**Background**

We make low-priced toys for supermarkets and online shops. Our range lacks a radio-controlled robot on two imitation track pods, with its own handset. Buyers are parents of children from three years up. The toy must drive, talk, light its eyes and stand up to rough play. We have moulding, pressing, wire-working, decorating, board-assembly and packing lines, a toolroom, and suppliers of castings, springs, textiles, foam, turned parts and electronics.

**Goals**

- Drives forward and back and turns left and right, at 0.25 m/s or more on a hard floor with fresh cells. It also has to cope with short carpet.
- The handset starts a dance and mutes the sound.
- Head and arms are posed by hand and stay put, with 5 g in a hand. The head turns at least 40° each way, the arms go from level ahead to straight up, and the elbows bend at least 60°.
- 100,000 sets a year. This is a cheap product: cost decides wherever safety allows.

**Constraints**

- Robot, arms pointing forward: at most 145 mm wide, 110 mm long, 135 mm high.
- Handset for small hands: at most 135 × 90 × 36 mm.
- Robot and handset together, with cells: at most 450 g.
- Ordinary AA cells (IEC LR6). Compartments open only with a tool, and their fasteners must stay with the toy or with the cover. A cell put in backwards must do no harm.
- Radio link in the 2.4 GHz band.
- A blocked drive must not overheat.
- Toy-safety abuse: 110 N pressed on the head, 0.45 N m twisting it, 67 N pulling along an arm. Also 10 N sideways on a hand and 50 N from a thumb on a key.
- Falls from a table, 0.8 m, must not release the cells.
- Indoor use, dry, with dust and hair on the floor.

**Design reasoning**

**Driving from a narrow pod**

I start with the drive, because it sets the pods and the pods set the width. I allow 290 g for the robot with its cells. One motor with a trailing caster is cheapest, but such a toy turns only one way, and only in reverse. The brief wants left and right, so each pod gets its own motor and the toy steers by the difference.

The most a driven wheel can need is the torque at which it slips. If the two driven wheels carried all the weight, each would bear 1.42 N. At a friction of 0.8 and 13.5 mm radius that is 15 mN m.

A size 130 motor, 12,500 rpm at 6 V and 0.7 mN m rated, runs here on three AA cells. With 43.35:1 gearing and 70 % yield it gives 0.7 × 4.5/6 × 43.35 × 0.7 = 16 mN m, so by this sum the tyre slips just before the motor is overworked. Friction and yield are guesses, to be measured; if the tyre grips better, the bridge's current limit has to protect the motor. Unloaded speed is 12,500 × 0.75 / 43.35 = 216 rpm, or 0.31 m/s on a 27 mm tyre. Two cells geared for the same speed would give only 7 mN m. Four add 23 g and 15 mm of bay for speed nobody asked for.

Laid crosswise, the 25 mm can, 6.5 mm to the end of the pinion and two walls need a pod of about 34 mm. With 69 mm between the pods that makes 138 mm, which leaves 3.5 mm a side for hubs and fenders. Laid lengthwise, the motor fits a pod of 25.9 mm. The drive then has to turn a corner. A worm would do it in one stage, but it locks when a child pushes the toy along. I take an 8:30 crown wheel and two 10:34 spur stages, module 0.5, which can be driven backwards.

The crown wheel is the delicate mesh. Pushed home on its boss, its teeth overlap the pinion's by 0.92 mm, so a rib 0.1 mm behind its rim keeps it from tipping out. Materials alternate along the train: PA6 pinion, acetal crown wheel, PA6 middle gear, acetal output gear. No gear rubs on its own kind.

The tracks are ribs moulded on the pod shells, 1.6 mm off the floor. The toy runs on rear wheels with soft TPE tyres and on hard acetal rollers 61 mm ahead, which slide sideways easily in a turn. A second pair of rollers stands 0.3 mm higher. It touches only on carpet and edges, so it takes no load from the driven wheels on a hard floor.

**A body that traps its own joints**

Head and arms need friction and captivity, not motors. Splitting the torso left and right would leave the shoulder holes whole, and each arm would need its own retainer. I split it front and rear at y 0, through the neck's axis and both shoulder axes. Closing the shells then traps a flange on the neck stem and a headed peg on each arm. O-rings of 1.5 mm cord in 1.2 mm gaps give the friction, and ramps at the seam lead them in.

Six wires pass up the neck, so the head must not spin. A lug on the flange meets stops at 45°. It touches at its corner, 8.5 mm from the axis in lever, so 0.45 N m makes 53 N. Across the lug that is 37 N, 2.5 mm from its root of 4 × 2.6 mm: 14 MPa, which ABS bears.

Pulled with 67 N along the arm, the hollow 7 mm shoulder peg sees 67 × 5 = 335 N mm on 32 mm³, about 11 MPa. The peg's 10.2 mm head cannot leave its 7.2 mm hole.

The elbow is the weak place. A 4 mm tongue turns on a 3 mm steel pin, and a rubber pad presses on its nose. Beside the eye 3.5 × 4 mm of ABS remains. Taken as a plain beam, 10 N at 30 mm gives 300 N mm on 9.4 mm³, or 32 MPa, which is close to what ABS takes.

**Cells, wires and small fingers**

The three cells lie side by side in the base, low between the pods. The base is the chassis: its wings are held between the pods' feet by screws from above and below. The doors have four hooks and one screw each. The M2.5 screw has a 1.8 mm waist in a 2.1 mm hole, so its thread passes once and the screw then stays with the door. It goes into a brass insert, because these screws are undone often.

The contacts are stamped from 0.3 mm spring strip. The plus leaf rises 0.85 mm between lips that stand 1.25 mm proud of the plate. A cell's 5.1 mm pip passes the 6.4 mm gap, but its flat end stops on the lips, so a reversed cell makes no contact.

The motor bridge limits each motor to 0.15 V / 0.51 Ω = 0.294 A, so a jammed one takes 0.294² × 7.5 = 0.65 W. A resettable fuse guards the battery lead, and a suppressor diode limits the voltage when the toy is pushed. The battery plug is of another series than the motor plugs, so they cannot be swapped. Both aerials are 31 mm of wire, a quarter wave.

In the handset, ribs of the back shell stand 0.1 mm under the board, right beneath the left thumb's switches and to either side of the right thumb's. Two cells suffice there. Three of its keys are dummies, cemented in.

**Making 100,000 of them**

At this volume nearly everything is injection moulded. Shells are ABS with walls of 1.4 to 1.9 mm and draft on the standing faces. Where the mould's halves shut on each other, at hook windows and notches, the faces lean 3°. The eye rings are diffusing PC, each the front of a cup over six LEDs. Axles and elbow pins are cold-headed steel, and the elbow pads are die-cut EPDM. Motors, straight pins, O-rings, speaker, switches and the 37 thread-forming screws, all 2.3 mm, are bought.

Each pod is built lying flat: pins, gears and motor, then the gear cover, the wheel and rollers, the outer shell and the top cover. Both pods go on the base, then the main board and its plugs. The front torso shell follows, then the head, plugged in from behind, the arms and the rear shell. Four screws at the back open the torso for service. With the torso off, a pod can be unscrewed from the base to reach its gears.

**Check against the brief**

- Robot size: 130 of 145 mm over the hubs, 95 of 110 mm with arms straight ahead, 119 of 135 mm high. Met.
- Handset: 119 × 78 × 32 mm, of 135 × 90 × 36. Met.
- Mass: I estimate about 400 g with five cells. To be weighed.
- Speed: 0.31 m/s unloaded leaves a fifth for losses. To be tested, as is carpet.
- Steering, dance and mute: each has its key, and each side its motor. All three wait for the controller's software, which isn't shown yet.
- Voice and eyes: a 0.25 W speaker and six LEDs an eye are planned. Loudness and brightness are to be tested.
- Posing: head 45° each way for 40, elbow 70° for 60, arms past vertical. Met one by one, though a fully turned head meets an arm held straight up. Whether both are wanted at once is a question for the client, still open.
- Holding 5 g: the elbow needs 1.7 mN m and the shoulder 2.5, each plus the arm's own weight. I expect about 13 and 20 from their friction. To be tested.
- Twist on the head: 14 MPa in the lug, whose corner will mark. The stops and the neck's two screws are to be tested.
- Pull along an arm: about 11 MPa in the shoulder peg. The torso's seam, which the peg pries at, is to be tested.
- Sideways on a hand: at the fingertips, 35 mm out, 10 N makes 37 MPa, before the notch of the eye is counted. That isn't shown to hold: before release the tongue must be thickened, or the pin's share of the load worked out, and the elbow then tested. A full 67 N across the claw would give over 200 MPa and break the elbow. That could leave a child with a jagged stump: before release, elbow and shoulder peg must either bear that pull or break without leaving a sharp point or edge. The model does not have this change yet: it still has the elbow and shoulder peg described above.
- 110 N on the head, and 50 N on a key through its small switch: to be tested.
- Fall: three cells bring 0.54 J from 0.8 m, so the robot's door is 2.7 mm thick. The handset's two bring 0.36 J onto a 1.5 mm door. Both to be tested.
- AA cells at their largest, 14.5 × 50.5 mm, have 14.8 mm above the door and 50.9 mm from the minus end's lips to the plus plate. These, tool-only doors with captive screws, and reversed cells, which stop 0.4 mm short of the plus leaf: met.
- Blocked drive: 0.65 W a motor. Temperature to be tested.
- Radio: 2.4 GHz. Met; range to be tested.
- Dust and hair: the gears are covered but nothing is sealed, and hair can wind round axles and roller pins. To be tested.
- Cost: not costed, and the mould cavities for 100,000 sets a year are still to be worked out. The number of moulds, with left and right pod and arm pieces, is the main burden.

design.py (build123d, millimetres) builds the pieces and their assembly, and ends with product, the parts list, where each made piece names the folder of its shop programs. Its other words: bodies: what moves as one, the first standing still; joins: how the copies of a body hold; joints: a tree, each at 0 in the pose drawn; holds_by: the pair that keeps a setting, or hand, or load; flexible: thin and springy; stops: copies that meet at the end of a range; couples: gears, screws, belts and cables; rolls: how it runs on the floor; cables: drawn only; order: each copy with the way it comes from, and how far; show: about six seconds of the product at work; set: formed after fitting; along: threaded on before the wire is fixed; beside: lies by the product; yearly: how many are made in a year; spec: the ratings, loads, sizes and flows of such a product; drives: what moves each axis; tools: tool points with their payload. Part 1 of 4:

FILE: design.py
"""Remote-controlled toy robot on two imitation track pods, with its 2.4 GHz handset.

x is the robot's left, y its rear, z up; the origin lies on the floor under the neck.
"""

import math
from functools import cache

from build123d import *


# ---- mouldings and screws ----
WALL = 1.5
RIB = 1.2
DRAFT = 0.7
SHUT_LEAN = 3  # edges of windows and notches, along which the mould's halves shut on each other
CORNER_R, ROOT_R = 0.8, 0.4  # inside corners between walls, and the roots of ribs and bosses
GATE_ROOM = 0.6  # left free for the vestige of a gate
SCREW_D, SCREW_HEAD, SCREW_HEAD_H = 2.3, 4.4, 1.9  # thread-forming pan head screws
PILOT, CLEAR, BOSS, SINK, TUBE = 1.8, 2.6, 4.8, 4.9, 7.4  # pilot, clearance hole, boss, counterbore and its tube
LEAD_IN = 0.3
TUBE_FLOOR, SPIGOT = 1.4, 0.8  # under a screw's head, and how far a boss enters its tube
PIN_D = 2  # ISO 2338 pins and axles
PIN_TIGHT, PIN_SLIP, PIN_RUN = 1.98, 2.05, 2.1  # moulded holes: for a knurl, for a captive pin, and greased to run
RING_CORD, RING_GAP = 1.5, 1.2  # greased friction O-rings of 50 Shore A, and the gap that squeezes them by a fifth
RING_RAMP, RING_RAMP_L = 0.5, 2  # ramps at the torso's seam lead the rings into that gap

# ---- torso ----
TORSO_WALL, TORSO_BOTTOM = 1.9, 10
# side profiles: x, y of belly, waist and chest ridge, y and z of the shoulder crease, y of the nape and the back
TORSO_ROWS = [
    (0, -15, -29, -38.6, -6.6, 69.8, 31, 42.5),
    (12, -14.2, -27.9, -37.4, -6.4, 68.8, 29, 42),
    (24, -11.4, -24.2, -33.6, -5.6, 65.5, 22, 39.5),
    (34.5, -6.6, -18.2, -27.6, -4.4, 60.8, 10.5, 29.5),
]
BELLY_Z, WAIST_Z, RIDGE_Z, RIDGE_R, BACK_Z = 4.5, 25, 43.6, 6.5, 26
CAP_CENTRE = (-2, 47)  # the shoulder caps close in on this y, z
CAP_ROWS = [(33, 0.99), (35.5, 0.94), (38, 0.81), (40, 0.64), (42, 0.36)]  # x, and the share of the last profile
TORSO_SIDE = 40.6
TORSO_FRONT_VIEW = [(27.5, TORSO_BOTTOM, 3), (34, 27, 20), (38.6, 35, 10), (TORSO_SIDE, 43.5, 10), (TORSO_SIDE, 80)]
CHEST_LINES = [  # x, z, radius
    [(20.6, 67.8), (14.7, 58.6, 30), (3.6, 41.8, 7), (12, 22.5, 30), (13.4, 9)],
    [(20.5, 56), (14, 50.6, 15), (8.6, 42, 7), (13.5, 30.5, 30), (18.8, 22.1)],
    [(25.6, 66.5), (19.6, 55.5, 25), (18.8, 24, 40), (19.4, 9)],
    [(12.2, 54.7), (15.8, 52)],
]
LINE_W, LINE_DEPTH = 0.5, 0.3
COLLAR_TOP, COLLAR_FOOT = 77.6, 54
COLLAR_HALF, COLLAR_FRONT, COLLAR_BACK = 15.9, -20.8, 13.5
COLLAR_STEP = [(-24, 66.4), (-5, 74.3)]  # y, z of the ledge under the top tier
YOKE_HALF, YOKE_FRONT, YOKE_STEP = 15.6, -23.8, [(-28, 63.1), (-4, 69.3)]  # the lowest tier
YOKE_BLEND = [(61, -0.1), (56, 1.5), (50.5, 5.4)]  # z, and how far its foot spreads into the chest
TORSO_SCREWS = [(22, 56.5), (22, 33)]  # x, z, each side
TORSO_PILOTS = (7.3, 18.3)  # depths of their pilot holes, which end inside the chest's wall
TORSO_JOINT = -7  # y at which the screw tubes meet their bosses
LUG_T, LUG_HALF, LUG_GUSSET = 1.6, 4.2, 4.2  # the base's lugs, between the lower tubes and bosses
ROOF_RIB_X, CRUSH_X = 17, 25.2  # ribs on the bay's roof, and the pads near its corners
SHOULDER_WALL, SHOULDER_SEAT_H = 3.4, 12  # the wall is thicker round each arm's peg
NOTCH_GAP = 0.2  # over the bay's roof, at the end of the notch that the pods hide
LIP = 1.2  # locating lip along the seam

# ---- neck ----
STEM_D, STEM_TOP, STEM_FLANGE_D, STEM_FLANGE_T = 20, 82.5, 23, 3
STEM_WALL, STEM_LUG_LIFT = 2, 0.4  # the stop lug clears the shelf
STEM_PAD_L, STEM_PAD_H, SHELF_T = 4, 0.4, 1.8  # four pads on the flange press the friction ring; the shelf under it
STEM_FLANGE_TOP = COLLAR_TOP - TORSO_WALL - RING_GAP - 0.05 - STEM_PAD_H
STEM_SCREW_X, WIRE_SLOT = 6.3, (5, 14.4)  # the head's plug passes the slot
HEAD_TURN, STEM_LUG_R, STEM_LUG_W = 45, 14, 4  # stop lug on the flange

# ---- head, about the ear axis ----
HEAD_AT, HEAD_PITCH = (0, -19, 98.3), 6
HEAD_HALF, HEAD_HIGH, HEAD_REAR, HEAD_R, HEAD_WALL = 30.7, 17.5, 35, 14.8, 1.7
FACE_R, FACE_FRONT, FACE_REAR, FACE_WALL, FACE_EDGE = 125, -25, -15.5, 2.4, 2.5
BRIM_FRONT, BRIM_LEAN, BRIM_EDGE, CHIN_FRONT = -25.2, 11, 0.8, -21.3
FACE_TAB = (20, 1.4, 0.7)  # width, thickness, height
EYE_X, EYE_D, PUPIL_D = 14.9, 22.2, 13.4
EYE_T, EYE_BORE, EYE_SKIRT_D, EYE_LEDS = 2.2, 20, 24.2, 6  # each ring is the front of a milky cup that stands over its LEDs
PUPIL_T, PUPIL_PEG_D, PUPIL_PEG_X = 1.1, 2, 3.5  # the peg clocks the bowed pupil in its seat
EAR_D, EAR_FACE, EAR_SLOPE = 17.2, 33, 24
EAR_TABS = [(-14.5, -10), (10, 17)]  # from y to y, behind the shells
BAR_H, BAR_BACK, BAR_FACE, BAR_FRONT, BAR_END = 5.6, 28.9, 30.2, -20.6, 21.5
HEAD_SCREWS, HEAD_JOINT = [(20.5, -1.5), (19, 24)], 7  # x, y, each side; z at which the tubes meet their bosses
GRILLE_Y, GRILLE_PITCH, GRILLE_SLOT, GRILLE_LENGTHS = 6, 3.8, 1.7, (17, 22, 23.5, 22, 17)
SPEAKER_SEAT = HEAD_HIGH - HEAD_WALL - 1
EYE_BOARD, EYE_BOARD_Y, EYE_SCREW_Z = (52, 22, 1.0), FACE_REAR, 7
FLOOR_RIB_X, FLOOR_RIB_TOP = 9.8, -7.5  # ribs that carry a push on the head to the neck
POWER_Y = 25.2  # seat of the slide switch in the back of the head

# ---- arms ----
ARM_X, SHOULDER_Z, UPPER_L, UPPER_DROOP, ELBOW_BEND = 45.6, 49.4, 16.5, 6, 40
UPPER_ROWS = [(6.8, 1.2), (6.1, 2.8), (4, 4.9), (0.4, 6.3), (-4, 6.7), (-9, 6.3), (-14, 5.5), (-18, 4.9)]  # y, half height
UPPER_SLIM, FOREARM_SLIM = 0.72, 0.95  # width over height
UPPER_GROOVES, GROOVE_FROM = [-9.1 + 2.3 * k for k in range(6)], 2.2
GROOVE_BORDER = [(-9.1, 3.8), (-2.6, 4.6, 12), (4.5, 3.8, 2.6), (4.5, -1.6)]  # y, z, radius: the line that the grooves end on
UPPER_PAD, UPPER_PAD_AT = (8.4, 4.4), (-7.6, -5.3)  # the raised oval under the grooves
PEG_D, PEG_HEAD_D, PEG_HEAD_T = 7, 10.2, 2
ELBOW_R, ELBOW_TONGUE, TONGUE_R, ELBOW_MOST = 4.8, 4, 3.2, 70
ELBOW_PIN_D, ELBOW_PIN_L, ELBOW_PIN_FROM, ELBOW_KNURL = 3, 7.6, -4.2, (0.3, 1.9)  # the pin is tight in both cheeks, and its knurl bites into the inner one
ELBOW_TIGHT, ELBOW_EYE = 2.98, 3.06  # the long, close eye leads a push across the claw into the pin
FORK_PLAY, FORK_FLARE = 0.06, 2  # the fork opens by this angle, so that the tongue does not prise its tips apart
FORK_WEB_END, FORK_FILLET = 0.5, 0.5  # a web closes the fork's underside up to this y
BRAKE_W, BRAKE_SQUEEZE = 4.6, 0.6  # a dry square of 60 Shore A rubber presses on the tongue's nose with 4.5 N and holds about 13 N mm
WRIST_AT, CUFF_AT, CUFF_R = 22.7, 16.5, 3.8
HAND = [(2.7, -22), (3, -28.6), (-0.3, -33.6), (-2.4, -34.4), (-2.8, -33.2), (0.2, -29.2), (-2.4, -27.4), (-2.4, -22)]
MIDDLE_FINGER = [(2.9, -28.4), (3.1, -29), (-0.1, -34.2), (-2.8, -35.3), (-3.2, -34), (0.6, -29.4)]
THUMB = [(-1.7, -24), (-1.7, -27), (-2.8, -28.4), (-3.1, -31.2), (-4.2, -31.4), (-4.4, -27.6)]
HAND_SIDE = [(-22, 2.7), (-26, 4), (-36, 3.6)]  # y, half height

# ---- pods (the left one; outlines in y, z) ----
POD_IN, POD_SEAM, POD_OUT, POD_WALL, POD_BOTTOM = 34.6, 49.4, 60.5, 1.4, 2.8
NOSE, NOSE_R, POD_SLOPE = (-31.3, 12.4), 9.6, 20
AXLE, TAIL_R = (29.7, 13.5), 10.7
COVER_T, COVER_FRONT, COVER_REAR, SKIRT_T, SKIRT_SINK = 1.4, -36.7, 4.4, 1.3, 1.1
SKIRT_EDGE = [(-32.6, 16, 3), (-14, 15.7, 28), (COVER_REAR - 0.35, 29.1, 2)]
COVER_NOTCH = [(30, -26), (40, -10), (40, 10), (30, 10)]  # x, y: room for the torso
COVER_PEG, COVER_PEG_D, COVER_PEG_L, COVER_LUG_R = (45.5, -2), 2.6, 3, 3  # a peg locates the cover, and the nose screw holds its lug
POD_LEAN = [(POD_IN, 27.4), (39.9, 34.5)]  # x, z: the inner side gives way to the torso
TREAD_FIRST, TREAD_PITCH, TREAD_W, TREAD_H = -31.6, 6.3, 3.3, 1.2
FENDER = [(-35, 10, 0.8), (-33.6, 6.4, 1.6), (-7, 6.6, 18), (14.5, 24.7, 27), (37.6, 24.4), (36.4, 26), (12, 27.9, 28), (-10, 12.3, 26)]
FENDER_OUT = 62
FENDER_STEP, FENDER_STEP_W, FENDER_STEP_H = [(-31, 6.4), (-7, 6.6, 18), (14.5, 24.7, 27), (26, 24.55)], 2.2, 0.5  # a lower ledge along its underside
FENDER_CORE = [(-32.6, 7.7), (-14, 7.8), (-14, 10.6), (-32.6, 9)]  # cored from inside
VENT_PAD = [(7.2, 30), (16.8, 28.8), (16.8, 36), (14.2, 36.8), (12.6, 36.2), (11, 36.7), (9.6, 35.9), (7.2, 36)]
POD_DIMPLES, DIMPLE_RING_D = [(7, 29), (14.9, 27.4), (11.2, 15), (14.6, 13), (17, 5.4)], 2.8  # the last has a ring
HUMP_LINE_Y, HUMP_LINE_FOOT, HUMP_LINE_TOP = 17.3, 27.9, 39.8  # a panel line runs across the hump and down to the fender
NOSE_HUB, NOSE_HUB_RINGS = (NOSE[0] + 0.6, 16.4), [(6.4, 5.2), (3.8, 2.4)]  # outside and inside diameters
NOSE_WINDOW, NOSE_WINDOW_DEPTH = [(-28, 11.6), (-21.8, 11.8), (-21.8, 15), (-26.8, 15), (-28, 14)], 3.2
WHEEL_WINDOW = [(13, 15.8), (20, 20.6), (24, 13), (21.5, 5.4), (17, 9.5), (16, 13.6)]
POD_SCREWS = [(NOSE[0], 13.8), (11.2, 31.2), (8, 7.3)]
ROLLER_D, ROLLER_W, ROLLER_PIN_L = 9, 4, 12
ROLLER_NOSE_D, ROLLER_GATE_R = 3.4, 2.55  # it runs between the noses of two bosses, and its gates lie outside them
ROLLER_YS = (TREAD_FIRST, TREAD_FIRST + 4 * TREAD_PITCH)
ROLLER_LIFTS = (0, 0.3)  # the second touches only on carpet and edges, so that the driven wheel keeps its load
POD_WIRES, POD_WIRE_WINDOW = (-2, 24.4), (5.2, 6.4)  # the motor's plug passes it
FOOT_Z, LOWER_FOOT_Z, FOOT_T = 19, 6.6, 2.2  # the pod's feet take the base's wing between them
FOOT_SCREW_X, FOOT_SCREW_YS, FOOT_HALF = 32, (-8, 16), 4  # at each place one screw from above and one from below
FOOT_RIB_YS, FOOT_RIB_H = (-11.4, 3, 12.6, 19.4), 5.5

# ---- drive: 130 motor, 8:30 crown, 10:34, 10:34, module 0.5 ----
MODULE, SHIFT, BACKLASH = 0.5, 0.3, 0.1
Z_MOTOR, Z_CROWN, Z_PINION, Z_WHEEL = 8, 30, 10, 34
RATIO = Z_CROWN / Z_MOTOR * (Z_WHEEL / Z_PINION) ** 2
CENTRES = MODULE * (Z_PINION + Z_WHEEL) / 2
MOTOR_X, MOTOR_FACE, MOTOR_Z = 47.6, 4.5, 17
CROWN = (16, MOTOR_Z)
CROWN_LINE = math.degrees(math.atan2(CROWN[1] - AXLE[1], CROWN[0] - AXLE[0]))
MIDDLE_LINE = CROWN_LINE - math.degrees(math.acos(math.dist(CROWN, AXLE) / 2 / CENTRES))
MIDDLE = (AXLE[0] + CENTRES * math.cos(math.radians(MIDDLE_LINE)), AXLE[1] + CENTRES * math.sin(math.radians(MIDDLE_LINE)))
GEAR_X, GEAR_STEP, GEAR_W, HUB_D, END_PLAY = 37.8, 2.9, 2.4, 3.9, 0.15
GATE_R, CROWN_HUB_D = 3.4, 8.4  # crown wheel and output gear are filled through three gates in a ring, outside the bosses that they run on
KEEPER_D, KEEPER_R = 2.2, 4  # the middle gear's gated hub ends short of the cover, whose two pegs keep the gear by its web
PINION_TIP, CROWN_TIP_OFF, CROWN_ROOT_OFF = 2.6, 1.68, 2.8  # from the motor's axis, with the crown wheel pushed home on its boss
CROWN_FACE, CROWN_PAD_GAP = (7.4, 8.7), 0.1  # its teeth's radii; a rib behind its rim keeps it from tipping out of mesh
HUB_END, PIN_FOOT, GEAR_PIN_L, AXLE_L = 46, 35.8, 12, 21
JOURNAL_D, JOURNAL_RUN = 2.4, 2.5  # the axle runs in the gear cover on a collar, whose bore clears the wheel's knurl
GEAR_COVER_X, GEAR_COVER_T, GEAR_COVER_SCREW = 47.9, 1.4, (18.6, 34)
CROWN_X, CROWN_BACK = 38.2, GEAR_X + 2 * GEAR_STEP
WHEEL_X = GEAR_COVER_X + GEAR_COVER_T + END_PLAY
TYRE_D, RIM_D, TYRE_FROM, TYRE_TO, DISC_D = 2 * AXLE[1], 22, 0.9, 7.2, 20.6
TYRE_STRETCH = 0.25  # on the radius: the tyre grips its rim

# ---- battery bays for IEC LR6 (AA) cells, about the middle of the door ----
CELL_D, CELL_L, CELL_PITCH, CELL_GRAMS = 14.3, 50.3, 15.2, 23
BAY_HALF, BAY_DEPTH, BAY_WALL, DOOR_T, DOOR_REBATE = 27.2, 16.3, 1.6, 1.5, 0.6
BAY_H, CELL_Z = BAY_DEPTH + WALL, 8.9
DOOR_PROUD = 1.2  # the robot's door hangs clear of the floor, and is that much thicker to catch the cells in a drop
HOOK_XS, HOOK_W, HOOK_T, HOOK_LAP, SILL = (-13.8, -4.6, 4.6, 13.8), 5, 1.7, 2.5, 2.2
DOOR_EAR_HALF, DOOR_EAR_T, NAIL_NOTCH, NAIL_NOTCH_X = 4.5, 2.7, (8, 1.5), 14  # the door's ear for the screw, and the notch that lifts it
DOOR_GATE_HALF = 1.6  # the door is gated on the tip of its ear
CAPTIVE_D, CAPTIVE_PITCH, CAPTIVE_L, CAPTIVE_THREAD, CAPTIVE_HEAD, CAPTIVE_WAIST = 2.5, 0.45, 8, 4.5, 4.7, 1.8  # M2.5 countersunk screw with a waist
CAPTIVE_HOLE = 2.1  # the thread is driven through it once; from then on the waist turns in it and the screw stays with the door
INSERT_D, INSERT_L, INSERT_BOSS, INSERT_BOSS_TOP = 3.5, 4, 7, 11.5  # heat-set M2.5 insert
MARK_L, MARK_W, MARK_DEPTH, MARK_X = 6, 1.2, 0.3, 17  # plus and minus signs in the bay's roof
CONTACT_T, CONTACT_W, CONTACT_H, CONTACT_R = 0.3, 10, 14.5, 1.2
LEAF_ROOT, LEAF_BEND, LEAF_W, LEAF_SLOT, LEAF_ROOT_R = 1.7, 2.6, 3.2, 1.4, 0.6
LEAVES = {"minus": (7.7, 1.75, 2.9), "plus": (6.1, 0.15, 0.85)}  # length, and the tip's rise on a cell and free
TAB_W, TAB_RISE, TAB_REACH = 2, BAY_WALL + 0.1 + CONTACT_T / 2, 2  # the tabs pass the roof, are folded outward over the wall, and end short of its outer face
TAB_R = CONTACT_R + CONTACT_T / 2
TAB_L = TAB_RISE + TAB_REACH - (2 - math.pi / 2) * TAB_R
CONTACT_X = (CELL_L + LEAVES["minus"][1] + LEAVES["plus"][1]) / 2 + CONTACT_T
CELL_SHIFT = (LEAVES["minus"][1] - LEAVES["plus"][1]) / 2  # toward its plus end
CONTACT_Z = BAY_DEPTH - 0.05 - CONTACT_H
BACKING_RIB_Y, BAY_RIB = 1.65, 1.1  # the plates stand on two ribs behind each leaf
GUARD_GAP, GUARD_T, GUARD_END = 6.4, 1.2, 2.8  # lips keep each plate on its ribs; a cell's pip passes between them, its flat end stops short of the plus leaf
BAY_AT = (0, 10.8, TORSO_BOTTOM)
WING_REAR, WING_BOTTOM = 22, 3.5
FOOT_TIP = BAY_HALF + BAY_WALL + CORNER_R  # the pods' feet stop short of the wings' fillets
FENCE_IN, FENCE_TOP = 27.4, 36.5  # the bay's end walls run on as fins: they keep a pin from bridging two tabs, and the leads out of the way of the torso's screw tubes

# ---- boards ----
MAIN_BOARD, MAIN_AT, MAIN_SCREWS = (50, 34, 1.6), (0, 5, 39), [(-13, -12.5), (13, 12.5)]
MAIN_TURN = 180  # the head's socket lies at the rear, where a hand reaches it with the torso's front on
# The battery has a series of its own: its plug is too long for a motor's socket, and a motor's plug too wide for the battery's.
MAIN_SOCKETS = {"battery": ("EH", 2, 21, 8.5, 90), "left": ("PH", 2, -21, -8, 90), "right": ("PH", 2, 21, -8, 90), "head": ("PH", 6, 1, -13, 0)}  # series, ways, x, y, turn
SOCKET_PITCH, SOCKET_END, SOCKET_W, SOCKET_HOLE = {"PH": 2, "EH": 2.5}, {"PH": 1.95, "EH": 2.5}, {"PH": 4.5, "EH": 3.8}, {"PH": 0.75, "EH": 1.0}  # JST PH and EH
SOCKET_H, PLUG_H = 6, 8
AERIAL_AT, AERIAL_D, AERIAL_LEGS, AERIAL_R = (-22, 14.5), 0.8, (6, 25.6), 1.5  # a quarter wave at 2.4 GHz
WIRE_D, WIRE_R = 0.9, 3.2  # AWG 28 leads, and their bends

# ---- handset, about the middle between its pads: x right, y up, z toward the user ----
HANDSET_FRONT, HANDSET_BACK = 11.5, -18
HANDSET = [(14.5, -20, 24), (35.5, -32.6, 21), (59.7, -15.5, 30), (59.7, 17, 32), (35, 37, 31), (9, 31.4, 30)]
HANDSET_FACE = [(14.5, -19.7, 24), (35.4, -32.2, 20.6), (59.2, -15.3, 29), (59.2, 13, 26), (36, 30.4, 32), (9, 26.6, 30)]
TOWER, TOWER_FACE, STUB_D, STUB_TOP = [(21.2, 22), (7.6, 44, 1.5)], [(18, 22), (7, 41.3, 1.5)], 8.8, 49.3
TOWER_STEP = (0.4, 3)  # it is set back from the front and from the back
PAD_X, PAD_R, PAD_BAR, PAD_RING = 35.5, 9.9, 1.7, (11.6, 17.8)
KEY_PLAY, KEY_FLANGE, KEY_PROUD, KEY_WALL = 0.2, 0.7, 2.4, 1.1
KEY_LIFT = 0.3  # play between a working key's flange and the shell, so that no switch is held down
SOUND_KEY = [(11.3, 13.9, 1.5), (18.2, 9.4, 1.5), (22.6, 14.4, 1.5), (19.2, 20.2, 1.5)]
DANCE_KEY = [(2.8, 1.5, 1.5), (15.5, 0.6, 1.5), (17.2, 7.4, 1.5), (8.7, 12.2, 1.5)]
LONG_KEY, LONG_KEY_AT = (14, 6.2), (30.5, 21.5)
ARC_KEY, ARC_KEY_R, ARC_KEY_ANGLES = (14, 5.8), 21.5, (-11, 33)
SLIDER, SLIDER_AT, SLIDER_TRAVEL = (8.8, 6.2), (-30.3, 21.8), 2
LAMP_AT, LAMP_D, PINHOLE_AT = (0, 20.7), 3, (-10.5, 22)
PANELS = [[(-23.6, 15.6, 2), (-7, -0.2, 26), (17.6, -0.2), (19.4, 7.4), (24.6, 13.4), (16.4, 27), (-16.4, 27)], [(-20.8, 19.8), (1, 10.6, 12), (18, 24), (15.8, 26.6), (-16, 26.6)]]
MOCK_GRILLE, MOCK_GRILLE_Y = [(7.5, -8.2), (12.8, -4.6), (12.8, 4.6), (7.5, 8.2)], -9.6
HANDSET_BAY_AT = (0, 6, HANDSET_BACK)
HANDSET_SCREWS = [(51.6, 7), (-51.6, 7), (0, -16), (0, 34.5)]
HANDSET_BOARD = [(46, -9.5, 4), (46, 16, 4), (35, 26, 4)]
HANDSET_BOARD_Z, HANDSET_BOARD_T, HANDSET_BOARD_SCREWS = 2.6, 1.2, [(-19, 7), (31, 14), (21.5, -5.5)]
HANDSET_SOCKET, HANDSET_AERIAL = ("PH", 2, -42.5, 11.5, -90), (-13, 24.2)  # the battery's socket hangs under the board
HANDSET_AT, HANDSET_TURN = (-125, -60), 32

# ---- bought parts ----
MOTOR_D, MOTOR_FLATS, MOTOR_L, MOTOR_CAP, MOTOR_BOSS, MOTOR_BOSS_H, MOTOR_SHAFT_L, MOTOR_TAB_X = 20.1, 15.1, 25, 5, 6.1, 1.6, 9, 6.6  # size 130
MOTOR_VOLTS, MOTOR_RPM, MOTOR_TORQUE, MOTOR_STALL, MOTOR_OHMS = 6, 12500, 0.0007, 0.0036, 7.5
SENSE_VOLTS, SENSE_OHMS = 0.15, 0.51  # the bridge chops at 0.29 A, so that a jammed motor takes 0.65 W
PINION_FROM, PINION_L = 2, 4.5
SPEAKER_D, SPEAKER_H, SPEAKER_RIM, SPEAKER_RIM_H, SPEAKER_TRAY, SPEAKER_FLOOR, SPEAKER_CUP = 28, 5, 2, 0.6, 2.6, 22, 13.5
POWER_L, POWER_W, POWER_H, POWER_TRAVEL, POWER_PINS = 12.7, 6.9, 8, 4, (-4.7, 0, 4.7)
TACT_W, TACT_H, TACT_BODY, TACT_BUTTON, TACT_TRAVEL = 6, 4.3, 3.5, 3.5, 0.25


# ---- sketch and feature helpers ----
def level(axis, at):
    """The sketch plane square to an axis: (y, z) on "X", (x, z) on "Y", (x, y) on "Z"."""
    return {"X": Plane.YZ.offset(at), "Y": Plane.XZ.offset(-at), "Z": Plane.XY.offset(at)}[axis]


def outline(corners, inset=0.0):
    """A face through corners (u, v) or (u, v, radius), its sides moved inward by inset."""
    if sum(a[0] * b[1] - a[1] * b[0] for a, b in zip(corners, corners[1:] + corners[:1])) < 0:
        corners = corners[::-1]
    points, bends = [Vector(c[:2]) for c in corners], []
    for k, corner in enumerate(corners):
        a, b = (points[k] - points[k - 1]).normalized(), (points[(k + 1) % len(points)] - points[k]).normalized()
        turn = math.atan2(a.cross(b).Z, a.dot(b))
        tip = points[k] + Vector(0, 0, 1).cross(a + b) * (inset / (1 + a.dot(b)))
        radius = max(corner[2] - math.copysign(1, turn) * inset, 0.2) if len(corner) > 2 and corner[2] else 0
        run = radius * math.tan(abs(turn) / 2)
        bends.append((tip - a * run, tip + (b - a).normalized() * (radius / math.cos(turn / 2) - radius), tip + b * run, radius))
    edges = []
    for k, (start, middle, end, radius) in enumerate(bends):
        if (start - bends[k - 1][2]).dot((points[k] - points[k - 1]).normalized()) < -0.001:
            raise ValueError(f"no room for the radii before the corner {corners[k]}")
        if (start - bends[k - 1][2]).length > 0.001:
            edges.append(Edge.make_line(bends[k - 1][2], start))
        if radius:
            edges.append(Edge.make_three_point_arc(start, middle, end))
    return Face(Wire(edges))


def both_sides(half):
    """The corners of the +u half, and their mirror images."""
    return list(half) + [(-c[0], *c[1:]) for c in half[::-1]]


def each_side(places):
    return [(side * u, v) for u, v in places for side in (1, -1)]


def eased(corners, radius):
    """The same corners, none of them sharper than that radius."""
    return [(u, v, max([radius, *rest])) for u, v, *rest in corners]


def box(u0, u1, v0, v1, radius=0):
    return [(u0, v0, radius), (u1, v0, radius), (u1, v1, radius), (u0, v1, radius)]


def slot(length, width):
    return box(-length / 2, length / 2, -width / 2, width / 2, width / 2)


def moved(corners, at=(0, 0), turn=0):
    """The corners turned about the origin, then shifted."""
    c, s = math.cos(math.radians(turn)), math.sin(math.radians(turn))
    return [(at[0] + u * c - v * s, at[1] + u * s + v * c, *rest) for u, v, *rest in corners]


def stroke(path, width):
    """The corners of a band of that width along an open path."""
    points, left, right = [Vector(p[:2]) for p in path], [], []
    for k, point in enumerate(points):
        a = (points[max(k, 1)] - points[max(k, 1) - 1]).normalized()
        b = (points[min(k + 1, len(points) - 1)] - points[min(k + 1, len(points) - 1) - 1]).normalized()
        aside = Vector(0, 0, 1).cross(a + b) * (width / 2 / (1 + a.dot(b)))
        for edge, side in ((left, 1), (right, -1)):
            radius = path[k][2] - side * math.copysign(width / 2, a.cross(b).Z) if len(path[k]) > 2 else 0
            edge.append(((point + aside * side).X, (point + aside * side).Y, radius))
    return right + left[::-1]


def slope(angle):
    return math.tan(math.radians(angle))


def prism(axis, corners, start, end, draft=0.0, inset=0.0):
    """An outline drawn along an axis; it narrows from start to end by the draft."""
    first = level(axis, start) * outline(corners, inset)
    if not draft:
        return Solid.extrude(first, level(axis, end).origin - level(axis, start).origin)
    last = level(axis, end) * outline(corners, inset + abs(end - start) * slope(draft))
    return Solid.make_loft([first.outer_wire(), last.outer_wire()], ruled=True)


def cone(axis, at, start, end, d, draft=0.0):
    """A round of diameter d at start; it narrows toward end by the draft."""
    length, along = abs(end - start), (level(axis, end).origin - level(axis, start).origin).normalized()
    plane = Plane(level(axis, start).from_local_coords(tuple(at)), z_dir=along)
    return Solid.make_cone(d / 2, d / 2 - length * slope(draft), length, plane) if draft else Solid.make_cylinder(d / 2, length, plane)


def pad(axis, outlines, start, end, draft=0.0, inset=0.0, mode=Mode.ADD):
    """Extrudes a list of outlines onto the part that is being built."""
    add([prism(axis, corners, start, end, draft, inset) for corners in outlines], mode=mode)


def pocket(axis, outlines, start, end, draft=0.0, inset=0.0):
    pad(axis, outlines, start, end, draft, inset, Mode.SUBTRACT)


def boss(axis, places, start, end, d, draft=0.0):
    add([cone(axis, at, start, end, d, draft) for at in places])


def bore(axis, places, start, end, d, draft=0.0, lead=0.0):
    """Holes from their mouth at start, with a lead-in chamfer if lead is given."""
    add([cone(axis, at, start, end, d, draft) for at in places], mode=Mode.SUBTRACT)
    if lead:
        way = math.copysign(1, end - start)
        add([cone(axis, at, start, start + way * (lead + 0.1), d + 2 * lead, 45) for at in places], mode=Mode.SUBTRACT)


def pilot(axis, places, start, end):
    """Cored holes for the thread-forming screws."""
    bore(axis, places, start, end, PILOT, 0.5, LEAD_IN)


def edges_on(part, axis, at):
    """The edges that lie in the level at that place."""
    k = "XYZ".index(axis)
    return part.edges().filter_by(lambda edge: all(abs(tuple(edge @ t)[k] - at) < 0.001 for t in (0, 0.4, 1)))


def rounded(room, axis, floor, radius=CORNER_R):
    """A room whose edges at its level floor are rounded: taken out of a piece, it leaves fillets there."""
    with BuildPart() as form:
        add(room)
        fillet(edges_on(form.part, axis, floor), radius)
    return form.part


def rooted(ribs, axis, floor, radius=ROOT_R):
    """Ribs or bosses that stand on a level floor, with a fillet round their roots."""
    under = floor - math.copysign(5, tuple(ribs.bounding_box().center())["XYZ".index(axis)] - floor)
    slab = prism(axis, box(-100, 100, -100, 100), floor, under)
    with BuildPart() as form:
        add([ribs, slab])
        fillet([edge for edge in edges_on(form.part, axis, floor) if edge.length < 200], radius)
        add(slab, mode=Mode.SUBTRACT)
    return form.part


def turned(profile):
    """Revolves a profile of (radius, z) corners about z onto the part that is being built."""
    revolve(Plane.XZ * outline(profile), Axis.Z)


def mirrored(piece):
    with BuildPart() as twin:
        add(piece)
        mirror(about=Plane.YZ, mode=Mode.REPLACE)
    return twin.part


# ---- torso ----
def torso_profile(row, share=1.0):
    x, belly, waist, ridge, crease, top, nape, back = row
    corners = [(belly, BELLY_Z, 0), (back - 0.8, BELLY_Z, 0), (back, BACK_Z, 20), (nape, top - 0.17 * nape, 0.6 * nape + 4), (0, top + 0.1, 14),
               (crease, top - 0.25, 2.6), (ridge, RIDGE_Z, RIDGE_R), (waist, WAIST_Z, 90)]
    return [(CAP_CENTRE[0] + (y - CAP_CENTRE[0]) * share, CAP_CENTRE[1] + (z - CAP_CENTRE[1]) * share, r * share) for y, z, r in corners]


@cache
def chest_form(inset):
    """The body between the shoulder caps, lofted from side to side."""
    rows = [(-row[0], row) for row in TORSO_ROWS[:0:-1]] + [(row[0], row) for row in TORSO_ROWS]
    last = TORSO_ROWS[-1][0]
    return Solid.make_loft([(level("X", x * (1 - 0.7 * inset / last)) * outline(torso_profile(row), inset * (1 - 0.15 * (x / last) ** 2))).outer_wire() for x, row in rows])


@cache
def cap_form(inset):
    """The left shoulder cap, a step lower than the chest."""
    return Solid.make_loft([(level("X", x - inset) * outline(torso_profile(TORSO_ROWS[-1], share), 0.6 * inset)).outer_wire() for x, share in CAP_ROWS])


def collar_plan(half, front):
    return both_sides([(half - 0.4, front, half - 1.8), (half, 0, 0), (8.5, COLLAR_BACK, 10)])


@cache
def collar_form(inset):
    """Three stepped tiers round the neck."""
    top, foot = COLLAR_TOP - inset, COLLAR_FOOT - inset
    (y0, z0), (y1, z1) = COLLAR_STEP
    with BuildPart() as upper:
        pad("Z", [collar_plan(COLLAR_HALF, COLLAR_FRONT)], COLLAR_TOP + 1, foot, -3, inset)
        pocket("X", [[(y0 - 5, z0 - 5 * (z1 - z0) / (y1 - y0)), (y1, z1), (y1, 85), (y0 - 5, 85)]], -25, 25, inset=-inset)
        pad("Z", [collar_plan(COLLAR_HALF - 0.7, COLLAR_FRONT + 1.2)], COLLAR_TOP + 1, foot, -1, inset)
        pocket("X", [[(-30, top - 30 * slope(DRAFT)), (0, top), (30, top - 30 * slope(DRAFT)), (30, 90), (-30, 90)]], -25, 25)
    yoke = both_sides([(YOKE_HALF - 0.4, YOKE_FRONT, YOKE_HALF - 0.8), (YOKE_HALF, -3)])
    with BuildPart() as collar:
        pad("Z", [yoke], 70, foot, -5, inset + 0.3)
        if not inset:
            loft([level("Z", z) * outline(yoke, -spread) for z, spread in YOKE_BLEND])
        pocket("X", [YOKE_STEP + [(YOKE_STEP[1][0], 85), (YOKE_STEP[0][0], 85)]], -25, 25, inset=-inset)
        pocket("X", [box(-5, 5, 40, 85)], -25, 25)
        add(upper.part)
    return collar.part


@cache
def torso_form(inset, lines=False, webbed=False):
    """The whole torso as one solid, its faces moved in by inset; webbed, it is the front shell's room."""
    with BuildPart() as form:
        add(chest_form(inset))
        if webbed:
            webs(0, COLLAR_TOP, BAY_FRONT - 0.5, -40)
            fillet(form.edges(Select.NEW).filter_by(lambda edge: edge.length > 2), ROOT_R)
        if lines:
            with BuildPart(mode=Mode.SUBTRACT):
                pad("Y", [stroke([(side * x, *rest) for x, *rest in path], LINE_W) for path in CHEST_LINES for side in (1, -1)], -45, -3)
                add(chest_form(LINE_DEPTH), mode=Mode.SUBTRACT)
        add([cap_form(inset), cap_form(inset).mirror(Plane.YZ)])
        with BuildPart(mode=Mode.INTERSECT):
            pad("Y", [both_sides(TORSO_FRONT_VIEW)], 0, -45, 1.2, inset)
            pad("Y", [both_sides(TORSO_FRONT_VIEW)], 0, 48, 1.2, inset)
        add(collar_form(inset))
    return form.part


def lip_zone(inset, depth, margin):
    """The band along the seam that the lip takes; it stops short of the neck and the shoulders."""
    with BuildPart() as zone:
        pad("Y", [box(-50, 50, 26, 80)], 1, -depth)
        pocket("Y", [box(-20, 20, 68 - margin, 85), *[moved(box(-10, 10, -6.5 - margin, 6.5 + margin), at) for at in each_side([(40, SHOULDER_Z)])]], 2, -2)
        add(torso_form(inset), mode=Mode.INTERSECT)
    return zone.part


def neck_rib(end):
    """The shelf that the stem's flange turns on."""
    top = STEM_FLANGE_TOP - STEM_FLANGE_T - 0.1
    return prism("Y", box(-19, 19, top - SHELF_T, top), 0, end, -0.5)


def torso_openings(end):
    """Holes for neck and shoulders, and the notch for the base, from the seam to end."""
    bore("Z", [(0, 0)], COLLAR_TOP + 1, STEM_FLANGE_TOP + 0.5, STEM_D + 0.3)
    bore("Z", [(0, 0)], STEM_FLANGE_TOP, STEM_FLANGE_TOP - STEM_FLANGE_T - SHELF_T - 0.8, STEM_D - 4)
    for side in (1, -1):
        bore("X", [(0, SHOULDER_Z)], side * (TORSO_SIDE - SHOULDER_WALL - 1), side * 45, PEG_D + 0.2)
    with BuildPart() as notch:
        pad("Y", [box(-45, 45, 0, BAY_AT[2] + BAY_H + NOTCH_GAP)], end, math.copysign(2, -end), -SHUT_LEAN)
        bore("Y", each_side(TORSO_SCREWS[1:]), -3, BAY_REAR / 2, TUBE + 1)  # it spares the lower screws' tubes
    add(notch.part, mode=Mode.SUBTRACT)


def ring_ramps(way):
    """Eases the edges that meet the three friction rings as a shell slides on; way is 1 for the rear shell, -1 for the front."""
    ceiling, seat, ring = COLLAR_TOP - TORSO_WALL, TORSO_SIDE - SHOULDER_WALL, RING_CORD + 0.7
    ramp = lambda face: [(0, face - 0.1), (0, face + RING_RAMP), (way * RING_RAMP_L * (1 + 0.1 / RING_RAMP), face - 0.1)]
    pocket("X", [ramp(ceiling)], -STEM_D / 2 - ring, STEM_D / 2 + ring)
    bore("Z", [(0, 0)], ceiling - 0.3, ceiling + LEAD_IN, STEM_D + 1.5, 45)
    for side in (1, -1):
        pocket("Z", [[(side * x, y) for y, x in ramp(seat)]], SHOULDER_Z - PEG_D / 2 - ring, SHOULDER_Z + PEG_D / 2 + ring)
        bore("X", [(0, SHOULDER_Z)], side * (seat - 0.1), side * TORSO_SIDE, PEG_D + 0.2, lead=LEAD_IN + 0.1)


def shoulder_seats(end):
    """Takes the thick seats of the arms' pegs out of a torso shell's room."""
    pocket("Y", [box(side * (TORSO_SIDE - SHOULDER_WALL), side * 45, SHOULDER_Z - SHOULDER_SEAT_H / 2, SHOULDER_Z + SHOULDER_SEAT_H / 2) for side in (1, -1)], 0, end, -0.5)


def webs(low, high, start, end):
    """Takes the upright webs that brace the lower screws' bosses and tubes out of a torso shell's room."""
    pocket("Y", [moved(box(-0.55, 0.55, low, high), at) for at in each_side([(TORSO_SCREWS[1][0], 0)])], start, end, -0.5)


def crush_pads(wall, way):
    """Two pads on the notch's end bear on the base, so that the torso cannot rock on its lugs."""
    pad("Y", [moved(box(-1.5, 1.5, 0.5, TORSO_WALL - 0.2), at) for at in each_side([(CRUSH_X, TORSO_BOTTOM)])], wall + way * 0.5, wall - way * 0.045)


BAY_FRONT = BAY_AT[1] - 1.5 * CELL_PITCH - BAY_WALL
BAY_REAR = BAY_AT[1] + 1.5 * CELL_PITCH + BAY_WALL
STOP_X = STEM_LUG_R * math.sin(math.radians(HEAD_TURN)) + STEM_LUG_W / 2 * math.cos(math.radians(HEAD_TURN))


def base_gate_notch():  # room for the vestige of the base's gate
    pocket("Y", [box(-2.5, 2.5, 1, TORSO_BOTTOM + TORSO_WALL + 1)], BAY_FRONT, BAY_FRONT - 0.2 - GATE_ROOM, SHUT_LEAN)


@cache
def make_torso_front():
    bosses = [(each_side([at]), TORSO_JOINT - lug) for at, lug in zip(TORSO_SCREWS, (0, LUG_T))]
    with BuildPart() as shell:
        add(torso_form(0, True))
        split(bisect_by=level("Y", 0), keep=Keep.TOP)
        add(lip_zone(TORSO_WALL / 2, LIP + 0.1, 0), mode=Mode.SUBTRACT)
        with BuildPart(mode=Mode.SUBTRACT) as room:
            add(torso_form(TORSO_WALL, webbed=True))
            collar = room.edges().filter_by(lambda edge: edge.center().Y < -6 and abs(edge.center().X) < 16 and edge.length > 3)
            ceiling = collar.filter_by_position(Axis.Z, COLLAR_TOP - TORSO_WALL - 1, COLLAR_TOP)
            yoke = collar.filter_by(GeomType.ELLIPSE).filter_by_position(Axis.Z, 58, 64).filter_by(lambda edge: edge.length > 16)
            fillet(ceiling + yoke, CORNER_R)
            add(neck_rib(-25), mode=Mode.SUBTRACT)
            fillet(room.edges(Select.NEW).filter_by(lambda edge: edge.length > 5 and edge.center().Y < -3 and edge.center().Z > 70.5), ROOT_R)
            shoulder_seats(-30)
            pocket("Y", [box(side * STOP_X, side * 19, STEM_FLANGE_TOP - STEM_FLANGE_T - 0.5, COLLAR_TOP) for side in (1, -1)], -8.8, -25, -DRAFT)  # stops of the head
            pocket("Y", [box(side * STOP_X, side * 19, STEM_FLANGE_TOP - STEM_FLANGE_T - 0.5, COLLAR_TOP) for side in (1, -1)], -8.8, -6.5, DRAFT)
            for places, end in bosses:
                bore("Y", places, end, -40, BOSS, -0.5)
        for (places, end), depth in zip(bosses, TORSO_PILOTS):
            pilot("Y", places, end, end - depth)
        torso_openings(BAY_FRONT - 0.2)
        ring_ramps(-1)
        crush_pads(BAY_FRONT, -1)
        base_gate_notch()
    return shell.part


def door_screw_notch():
    end = BAY_AT[1] + door_screw(3)[1] + INSERT_BOSS / 2 + 0.2
    pocket("Y", [box(-DOOR_EAR_HALF - 0.4, DOOR_EAR_HALF + 0.4, 0, BAY_AT[2] + INSERT_BOSS_TOP + 0.4)], BAY_REAR - 1, end, SHUT_LEAN)
    pocket("Y", [box(-DOOR_GATE_HALF - 0.15, DOOR_GATE_HALF + 0.15, 1, BAY_AT[2] + DOOR_T + 0.4)], end, end + GATE_ROOM - 0.2, SHUT_LEAN)


@cache
def make_torso_rear():
    tubes = each_side(TORSO_SCREWS)
    with BuildPart() as shell:
        add(torso_form(0))
        split(bisect_by=level("Y", 0), keep=Keep.BOTTOM)
        add(lip_zone(TORSO_WALL / 2 + 0.05, LIP, 0.2))
        boss("Y", tubes, TORSO_JOINT, 2, TUBE + 0.8)
        with BuildPart(mode=Mode.SUBTRACT):
            add(torso_form(TORSO_WALL))
            add(neck_rib(20), mode=Mode.SUBTRACT)
            shoulder_seats(30)
            bore("Y", tubes, TORSO_JOINT - 1, 50, TUBE, -0.5)
            webs(TORSO_SCREWS[1][1], SHOULDER_Z, MAIN_AT[1] + MAIN_BOARD[1] / 2 + 1, 50)
        bore("Y", tubes, TORSO_JOINT + TUBE_FLOOR, 50, SINK, -0.5)
        bore("Y", tubes, TORSO_JOINT, 0, CLEAR)
        torso_openings(BAY_REAR + 0.2)
        ring_ramps(1)
        crush_pads(BAY_REAR, 1)
        door_screw_notch()
    return shell.part


WIRE_WAY = box(-WIRE_SLOT[0] / 2, WIRE_SLOT[0] / 2, -WIRE_SLOT[1] / 2, WIRE_SLOT[1] / 2, 0.6)


@cache
def make_neck_stem():
    foot = STEM_FLANGE_TOP - STEM_FLANGE_T
    screws = each_side([(STEM_SCREW_X, 0)])
    with BuildPart() as stem:
        for end in (foot, STEM_FLANGE_TOP):
            boss("Z", [(0, 0)], foot + STEM_LUG_LIFT, end, STEM_FLANGE_D, DRAFT)
        pad("Z", [box(-STEM_LUG_W / 2, STEM_LUG_W / 2, -STEM_LUG_R, -STEM_D / 2)], foot + STEM_LUG_LIFT, STEM_FLANGE_TOP, DRAFT)
        pad("Z", [moved(box(STEM_D / 2 - 0.5, STEM_FLANGE_D / 2 - 0.2, -STEM_PAD_L / 2, STEM_PAD_L / 2), turn=45 + 90 * k) for k in range(4)], STEM_FLANGE_TOP, STEM_FLANGE_TOP + STEM_PAD_H)
        boss("Z", [(0, 0)], STEM_FLANGE_TOP, STEM_TOP, STEM_D, DRAFT)
        chamfer(stem.faces().sort_by(Axis.Z)[-1].edges(), LEAD_IN)
        with BuildPart(mode=Mode.SUBTRACT):
            boss("Z", [(0, 0)], foot, STEM_TOP - WALL, STEM_D - 2 * STEM_WALL, DRAFT)
            bore("Z", screws, foot + 2, STEM_TOP, BOSS, -DRAFT)
        pilot("Z", screws, STEM_TOP, foot)
        pocket("Z", [WIRE_WAY], STEM_TOP, foot)
    return stem.part


# ---- battery bays, doors and contacts ----
def cell_ys(cells):
    return [(k - (cells - 1) / 2) * CELL_PITCH for k in range(cells)]


def door_screw(cells):
    return (0, cells * CELL_PITCH / 2 + 2 * BAY_WALL)


def door_ear(cells):
    return both_sides([(DOOR_EAR_HALF, cells * CELL_PITCH / 2 - 2), (DOOR_EAR_HALF, door_screw(cells)[1] + INSERT_BOSS / 2, INSERT_BOSS / 2)])


def door_outline(cells):
    wide, half = BAY_HALF + DOOR_REBATE - 0.15, cells * CELL_PITCH / 2 - 0.15
    return both_sides([(wide, -half, 0.5), (wide, half, 0.5), (DOOR_EAR_HALF, half, 1), door_ear(cells)[1]])


def bay_outline(cells, radius=0):
    return box(-BAY_HALF, BAY_HALF, -cells * CELL_PITCH / 2, cells * CELL_PITCH / 2, radius)


def door_recess(cells):
    """The outlines of the door's seat in a bay, each with its depth; the last is room for the vestige of its gate."""
    tip = door_ear(cells)[1][1]
    return [(door_outline(cells), DOOR_T), (door_ear(cells), DOOR_EAR_T), (box(-DOOR_GATE_HALF, DOOR_GATE_HALF, tip - 1, tip + GATE_ROOM - 0.15), DOOR_T)]


def hook_windows(cells):
    half = cells * CELL_PITCH / 2
    return [moved(box(-HOOK_W / 2 - 0.2, HOOK_W / 2 + 0.2, -BAY_WALL - 0.1, 0.2), (x, -half)) for x in HOOK_XS]


def plates(cells):
    """The contacts of a bay in the order of the current: the wall, the y of the middle, and the leaves' poles from -y to +y."""
    ys = cell_ys(cells)
    return [(-1, ys[0], ("minus",)), *[((-1) ** k, y + CELL_PITCH / 2, ("plus", "minus")) for k, y in enumerate(ys[:-1])], (-(-1) ** cells, ys[-1], ("plus",))]


def contact_guides(side, y, leaves):
    """Adds what one plate slides into: a lipped channel for each edge, a post between its leaves, and ribs behind."""
    back, wall = CONTACT_X - CONTACT_T - 0.05, BAY_HALF + 0.3
    front, leaf = back - GUARD_T, cell_ys(leaves)[-1]
    gap, edge = leaf + GUARD_GAP / 2, leaf + CONTACT_W / 2 + 0.05
    channel = [(front, gap), (back, gap), (back, edge), (wall, edge), (wall, edge + GUARD_T), (front, edge + GUARD_T)]
    lips = [[(x, way * v) for x, v in channel] for way in (1, -1)] + [box(front, back, GUARD_GAP / 2 - leaf, leaf - GUARD_GAP / 2)] * (leaves - 1)
    with BuildPart() as guides:
        pad("Z", [[(side * x, y + v) for x, v, *_ in lip] for lip in lips], BAY_DEPTH, GUARD_END, 0.5)
        pocket("Y", [[(side * front, GUARD_END), (side * (front + 0.6), GUARD_END), (side * front, GUARD_END + 1.5)]], y - edge - 2, y + edge + 2)  # lead-in for the cell
    add(guides.part)
    ribs = [y + v + way * BACKING_RIB_Y for v in cell_ys(leaves) for way in (1, -1)]
    pad("Z", [box(side * CONTACT_X, side * wall, v - BAY_RIB / 2, v + BAY_RIB / 2) for v in ribs], BAY_DEPTH, CONTACT_Z, 0.5)

def polarity_marks(cells):
    """Sinks a plus and a minus into the roof over each cell."""
    bar = box(-MARK_L / 2, MARK_L / 2, -MARK_W / 2, MARK_W / 2)
    for k, y in enumerate(cell_ys(cells)):
        plus = (-1) ** k * MARK_X
        pocket("Z", [moved(bar, (plus, y)), moved(bar, (plus, y), 90), moved(bar, (-plus, y), 90)], BAY_DEPTH, BAY_DEPTH + MARK_DEPTH)


def bay_block(cells):
    pad("Z", [bay_outline(cells)], 0, BAY_H, 0.5, -BAY_WALL)


def battery_bay(cells):
    """Turns the block into a bay for AA cells that opens downward, with its seats for door and contacts."""
    boss("Z", [door_screw(cells)], DOOR_EAR_T, INSERT_BOSS_TOP, INSERT_BOSS, 0.5)
    add(rounded(prism("Z", bay_outline(cells, CORNER_R + 0.2), 0, BAY_DEPTH, 0.5), "Z", BAY_DEPTH), mode=Mode.SUBTRACT)
    for y in cell_ys(cells)[:-1]:  # fins between the cells
        add(rooted(prism("Z", moved(box(-20, 20, -0.7, 0.7), (0, y + CELL_PITCH / 2)), BAY_DEPTH, CELL_Z + 2.4, 1.5), "Z", BAY_DEPTH))
    pocket("Y", [[(side * 3, CELL_Z + 1.4), (side * 20.5, CELL_Z + 1.4), (side * 20.5, BAY_DEPTH), (side * 19, BAY_DEPTH)] for side in (1, -1)], -CELL_PITCH / 2 - 1.5, CELL_PITCH / 2 + 1.5)  # run out at their ends
    for side, y, poles in plates(cells):
        contact_guides(side, y, len(poles))
    polarity_marks(cells)
    for corners, depth in door_recess(cells):
        pocket("Z", [corners], 0, depth, inset=-0.15)
    pocket("Z", hook_windows(cells), SILL, BAY_H + 1, -SHUT_LEAN)
    bore("Z", [door_screw(cells)], DOOR_EAR_T, DOOR_EAR_T + INSERT_L, INSERT_D)
    bore("Z", [door_screw(cells)], DOOR_EAR_T, INSERT_BOSS_TOP - WALL, CAPTIVE_D + 0.5, 0.5)
    pocket("Z", [box(side * (CONTACT_X - CONTACT_T - 0.05), side * (BAY_HALF - 0.15), y - TAB_W / 2 - 0.1, y + TAB_W / 2 + 0.1) for y in cell_ys(cells) for side in (1, -1)], BAY_DEPTH - CORNER_R, BAY_H + 1)


def door(cells, proud=0.0):
    half, top = cells * CELL_PITCH / 2, SILL + HOOK_T
    hook = moved([(0.15, DOOR_T), (3.6, DOOR_T), (2, top), (-HOOK_LAP, top), (-HOOK_LAP, SILL + 0.4), (0.9 - HOOK_LAP, SILL), (0.15, SILL, 0.15)], (-half, 0))
    wide, deep = NAIL_NOTCH
    with BuildPart() as lid:
        pad("Z", [door_outline(cells)], -proud, DOOR_T)
        pad("Z", [door_ear(cells)], DOOR_T, DOOR_EAR_T)
        for x in HOOK_XS:
            pad("X", [hook], x - HOOK_W / 2, x + HOOK_W / 2)
        pocket("Z", [moved(slot(wide, 2 * deep), (NAIL_NOTCH_X, half - 0.15))], -proud, DOOR_T)
        bore("Z", [door_screw(cells)], 0, DOOR_EAR_T, CAPTIVE_HOLE, lead=(CAPTIVE_HEAD - CAPTIVE_HOLE) / 2)
        bore("Z", [door_screw(cells)], 0, -DOOR_PROUD, CAPTIVE_HEAD + 0.2)
    return lid.part


@cache
def make_battery_door():
    return door(3, DOOR_PROUD)


@cache
def make_handset_door():
    return door(2)


def contact_blank(leaves, tab):
    """The flat outline: x runs up the bay's wall, and a tab of that length stands over each leaf."""
    half = cell_ys(leaves)[-1] + CONTACT_W / 2
    corners = [(0, half, 0.8), (0, -half, 0.8), (CONTACT_H, -half, 0.8)]
    for y in cell_ys(leaves):
        corners += moved([(0, -TAB_W / 2, 0.2), (tab, -TAB_W / 2), (tab, TAB_W / 2), (0, TAB_W / 2, 0.2)], (CONTACT_H, y))
    return corners + [(CONTACT_H, half, 0.8)]


def leaf_slot(y, pole):
    """The U that frees a leaf."""
    side, tip, r = LEAF_W / 2, LEAF_BEND + LEAVES[pole][0], 0.2
    half = [(LEAF_ROOT, side, LEAF_ROOT_R), (LEAF_ROOT, side + LEAF_SLOT, LEAF_ROOT_R), (tip + LEAF_SLOT, side + LEAF_SLOT, r)]
    return moved([(tip, side, r)] + half + [(x, -v, radius) for x, v, radius in half[::-1]] + [(tip, -side, r)], (0, y))


def contact(poles, folded=True):
    """A plate with a sprung leaf for each cell; it is stamped with straight tabs."""
    middle = CONTACT_T / 2
    tab = [(CONTACT_H, middle), (CONTACT_H + TAB_RISE, middle, TAB_R), (CONTACT_H + TAB_RISE, middle - TAB_REACH)]
    with BuildPart() as strip:
        pad("Z", [contact_blank(len(poles), 0.5 if folded else TAB_L)], 0, CONTACT_T)
        for y, pole in zip(cell_ys(len(poles)), poles):
            length, rise, _ = LEAVES[pole]
            leaf = [(LEAF_ROOT, middle), (LEAF_BEND, middle, CONTACT_R + middle), (LEAF_BEND + math.sqrt(length**2 - rise**2), middle + rise)]
            pocket("Z", [leaf_slot(y, pole), box(LEAF_BEND - 0.2, LEAF_BEND + length + 0.1, y - LEAF_W / 2 - 0.1, y + LEAF_W / 2 + 0.1)], 0, CONTACT_T)
            pad("Y", [stroke(leaf, CONTACT_T)], y - LEAF_W / 2, y + LEAF_W / 2)
            if folded:
                pad("Y", [stroke(tab, CONTACT_T)], y - TAB_W / 2, y + TAB_W / 2)
    return strip.part


@cache
def make_end_contact():
    return contact(("minus",))


@cache
def make_plus_contact():
    return contact(("plus",))


@cache
def make_bridge_contact():
    return contact(("plus", "minus"))


@cache
def make_return_contact():
    return contact(("minus", "plus"))


LUG = both_sides([(LUG_HALF - RIB, -LUG_T), (LUG_HALF - RIB, -LUG_T - LUG_GUSSET), (LUG_HALF, -LUG_T - LUG_GUSSET), (LUG_HALF, 0)])  # a channel round the torso's boss


def wing_outline(side):
    return box(side * (BAY_HALF + 0.1), side * (POD_IN - 0.1), BAY_FRONT + 0.1, WING_REAR)


def wing_hollow(side):
    """It opens downward and toward the pod; its ends and its open side lean."""
    top, inner = FOOT_Z - WALL, BAY_HALF + BAY_WALL + 0.1
    with BuildPart() as hollow:
        for z in (WING_BOTTOM, top):
            lean = (z - WING_BOTTOM) * slope(SHUT_LEAN)
            with BuildSketch(level("Z", z)):
                add(outline(box(side * (inner + (z - WING_BOTTOM) * slope(0.5)), side * (POD_IN + 2 - lean), BAY_FRONT + WALL - 0.2 + lean, WING_REAR - WALL + 0.2 - lean, CORNER_R + 0.2)))
        loft(ruled=True)
    return rounded(hollow.part, "Z", top)


FEET = each_side([(FOOT_SCREW_X, y) for y in FOOT_SCREW_YS])
FOOT_MIDDLE = (FOOT_Z + LOWER_FOOT_Z) / 2


@cache
def make_base():
    """The battery bay, with a wing for each pod, lugs for the torso and posts for the main board."""
    roof, tab_ys = BAY_AT[2] + BAY_H, [BAY_AT[1] + y for y in cell_ys(3)]
    posts = moved(MAIN_SCREWS, MAIN_AT, MAIN_TURN)
    lug_x, lug_z = TORSO_SCREWS[1]
    with BuildPart() as base:
        with BuildPart() as wings:
            for end in (FOOT_Z, WING_BOTTOM):
                pad("Z", [wing_outline(side) for side in (1, -1)], BAY_AT[2], end, 0.5)
            chamfer(edges_on(wings.part, "Z", FOOT_Z).filter_by(lambda edge: abs(edge.center().X) > FOOT_SCREW_X), ROOT_R)  # leads the pod's foot on, and clears its fillet
            add([wing_hollow(1), wing_hollow(-1)], mode=Mode.SUBTRACT)
            pocket("Z", [box(-BAY_HALF - DOOR_REBATE - 0.2, BAY_HALF + DOOR_REBATE + 0.2, -20, 30)], WING_BOTTOM, BAY_AT[2], 0.5)
            pad("Z", [moved(box(-3.6, 2.45, -2.5, 2.5, 2.4), at, 90 - math.copysign(90, at[0])) for at in FEET], FOOT_Z - 1, LOWER_FOOT_Z, 0.5)
        with Locations(BAY_AT):
            bay_block(3)
            battery_bay(3)
        fillet(edges_on(base.part, "Z", FOOT_Z).filter_by_position(Axis.X, -FOOT_TIP, FOOT_TIP).sort_by(SortBy.LENGTH)[-2:], CORNER_R)
        for end in (FOOT_Z, LOWER_FOOT_Z):
            pilot("Z", FEET, end, FOOT_MIDDLE)
        with BuildPart(mode=Mode.PRIVATE) as ribs:
            pad("Z", [box(side * FENCE_IN, side * FOOT_TIP, y0 + 2.2, y1 - 2.2) for side in (1, -1) for y0, y1 in zip(tab_ys, tab_ys[1:])], roof, FENCE_TOP, 0.5)
            pad("Z", [moved(LUG, (x, TORSO_JOINT)) for x in (lug_x, -lug_x)], roof, lug_z + 3, 0.5, -0.03)
            pad("Z", [box(x - RIB / 2, x + RIB / 2, TORSO_JOINT - LUG_T / 2, BAY_REAR - 0.8) for x in (ROOF_RIB_X, -ROOF_RIB_X)], roof, lug_z + 2.6, 0.5)
            pad("Z", [box(LUG_HALF - lug_x - 0.5, lug_x - LUG_HALF + 0.5, TORSO_JOINT - LUG_T, TORSO_JOINT)], roof, lug_z + 3, 0.5, -0.03)
            boss("Z", posts, MAIN_AT[2], roof, BOSS, -DRAFT)
        with BuildPart():
            add(rooted(ribs.part, "Z", roof))
            pad("Z", [moved(bay_outline(3), BAY_AT[:2])], BAY_AT[2], MAIN_AT[2], 0.5, -BAY_WALL, Mode.INTERSECT)  # the fins are flush with the walls
        bore("Y", each_side([TORSO_SCREWS[1]]), TORSO_JOINT - LUG_T - 0.1, TORSO_JOINT + 0.1, CLEAR)
        pilot("Z", posts, MAIN_AT[2], roof + 0.5)
    return base.part


# ---- head ----
HEAD_PLACE = Pos(HEAD_AT) * Rot(-HEAD_PITCH, 0, 0)
NECK_IN_HEAD = HEAD_PLACE.inverse()


@cache
def head_form(inset):
    """A rounded box that runs on past the brim."""
    with BuildPart() as form:
        pad("Y", [box(-HEAD_HALF, HEAD_HALF, -HEAD_HIGH, HEAD_HIGH, HEAD_R)], -45, HEAD_REAR - HEAD_R + 0.2, inset=inset)
        extrude(form.faces().sort_by(Axis.Y)[-1], HEAD_R - 0.2 - inset)
        fillet(form.faces().sort_by(Axis.Y)[-1].edges(), HEAD_R - 0.2 - inset)
    return form.part


def bowed(front, lean=0.0):
    """All that lies behind a front which bows like the face, and leans forward above the seam."""
    return cone("Z", (0, front + FACE_R), -20, 20, 2 * (FACE_R - 20 * slope(lean)), -lean)


HEAD_POSTS = each_side(HEAD_SCREWS)
BAR_SLOT = [(-50, -BAR_H / 2 - 0.05), (BAR_END + 0.1, -BAR_H / 2 - 0.05, BAR_H / 2 + 0.05), (BAR_END + 0.1, BAR_H / 2 + 0.05, BAR_H / 2 + 0.05), (-50, BAR_H / 2 + 0.05)]


def head_ribs(way):
    """Takes the ribs behind the ears and round the switch out of a head shell's room; way is 1 above the seam, -1 below."""
    back = BAR_BACK - RIB - 0.05
    pocket("Z", [box(side * (back - 3), side * back, sum(tab) / 2 - RIB / 2, sum(tab) / 2 + RIB / 2) for tab in EAR_TABS for side in (1, -1)], way * 1.0, way * 20, -0.5)
    pocket("Z", [box(x - RIB / 2, x + RIB / 2, POWER_Y - RIB, 40) for x in (3.3, -3.3)], way * 1.0, way * 20, -0.5)
    pocket("Z", [box(x - RIB / 2, x + RIB / 2, POWER_Y + 2, 40) for x in (POWER_L / 2 + 0.6, -POWER_L / 2 - 0.6)], way * 1.0, way * 20, -0.5)
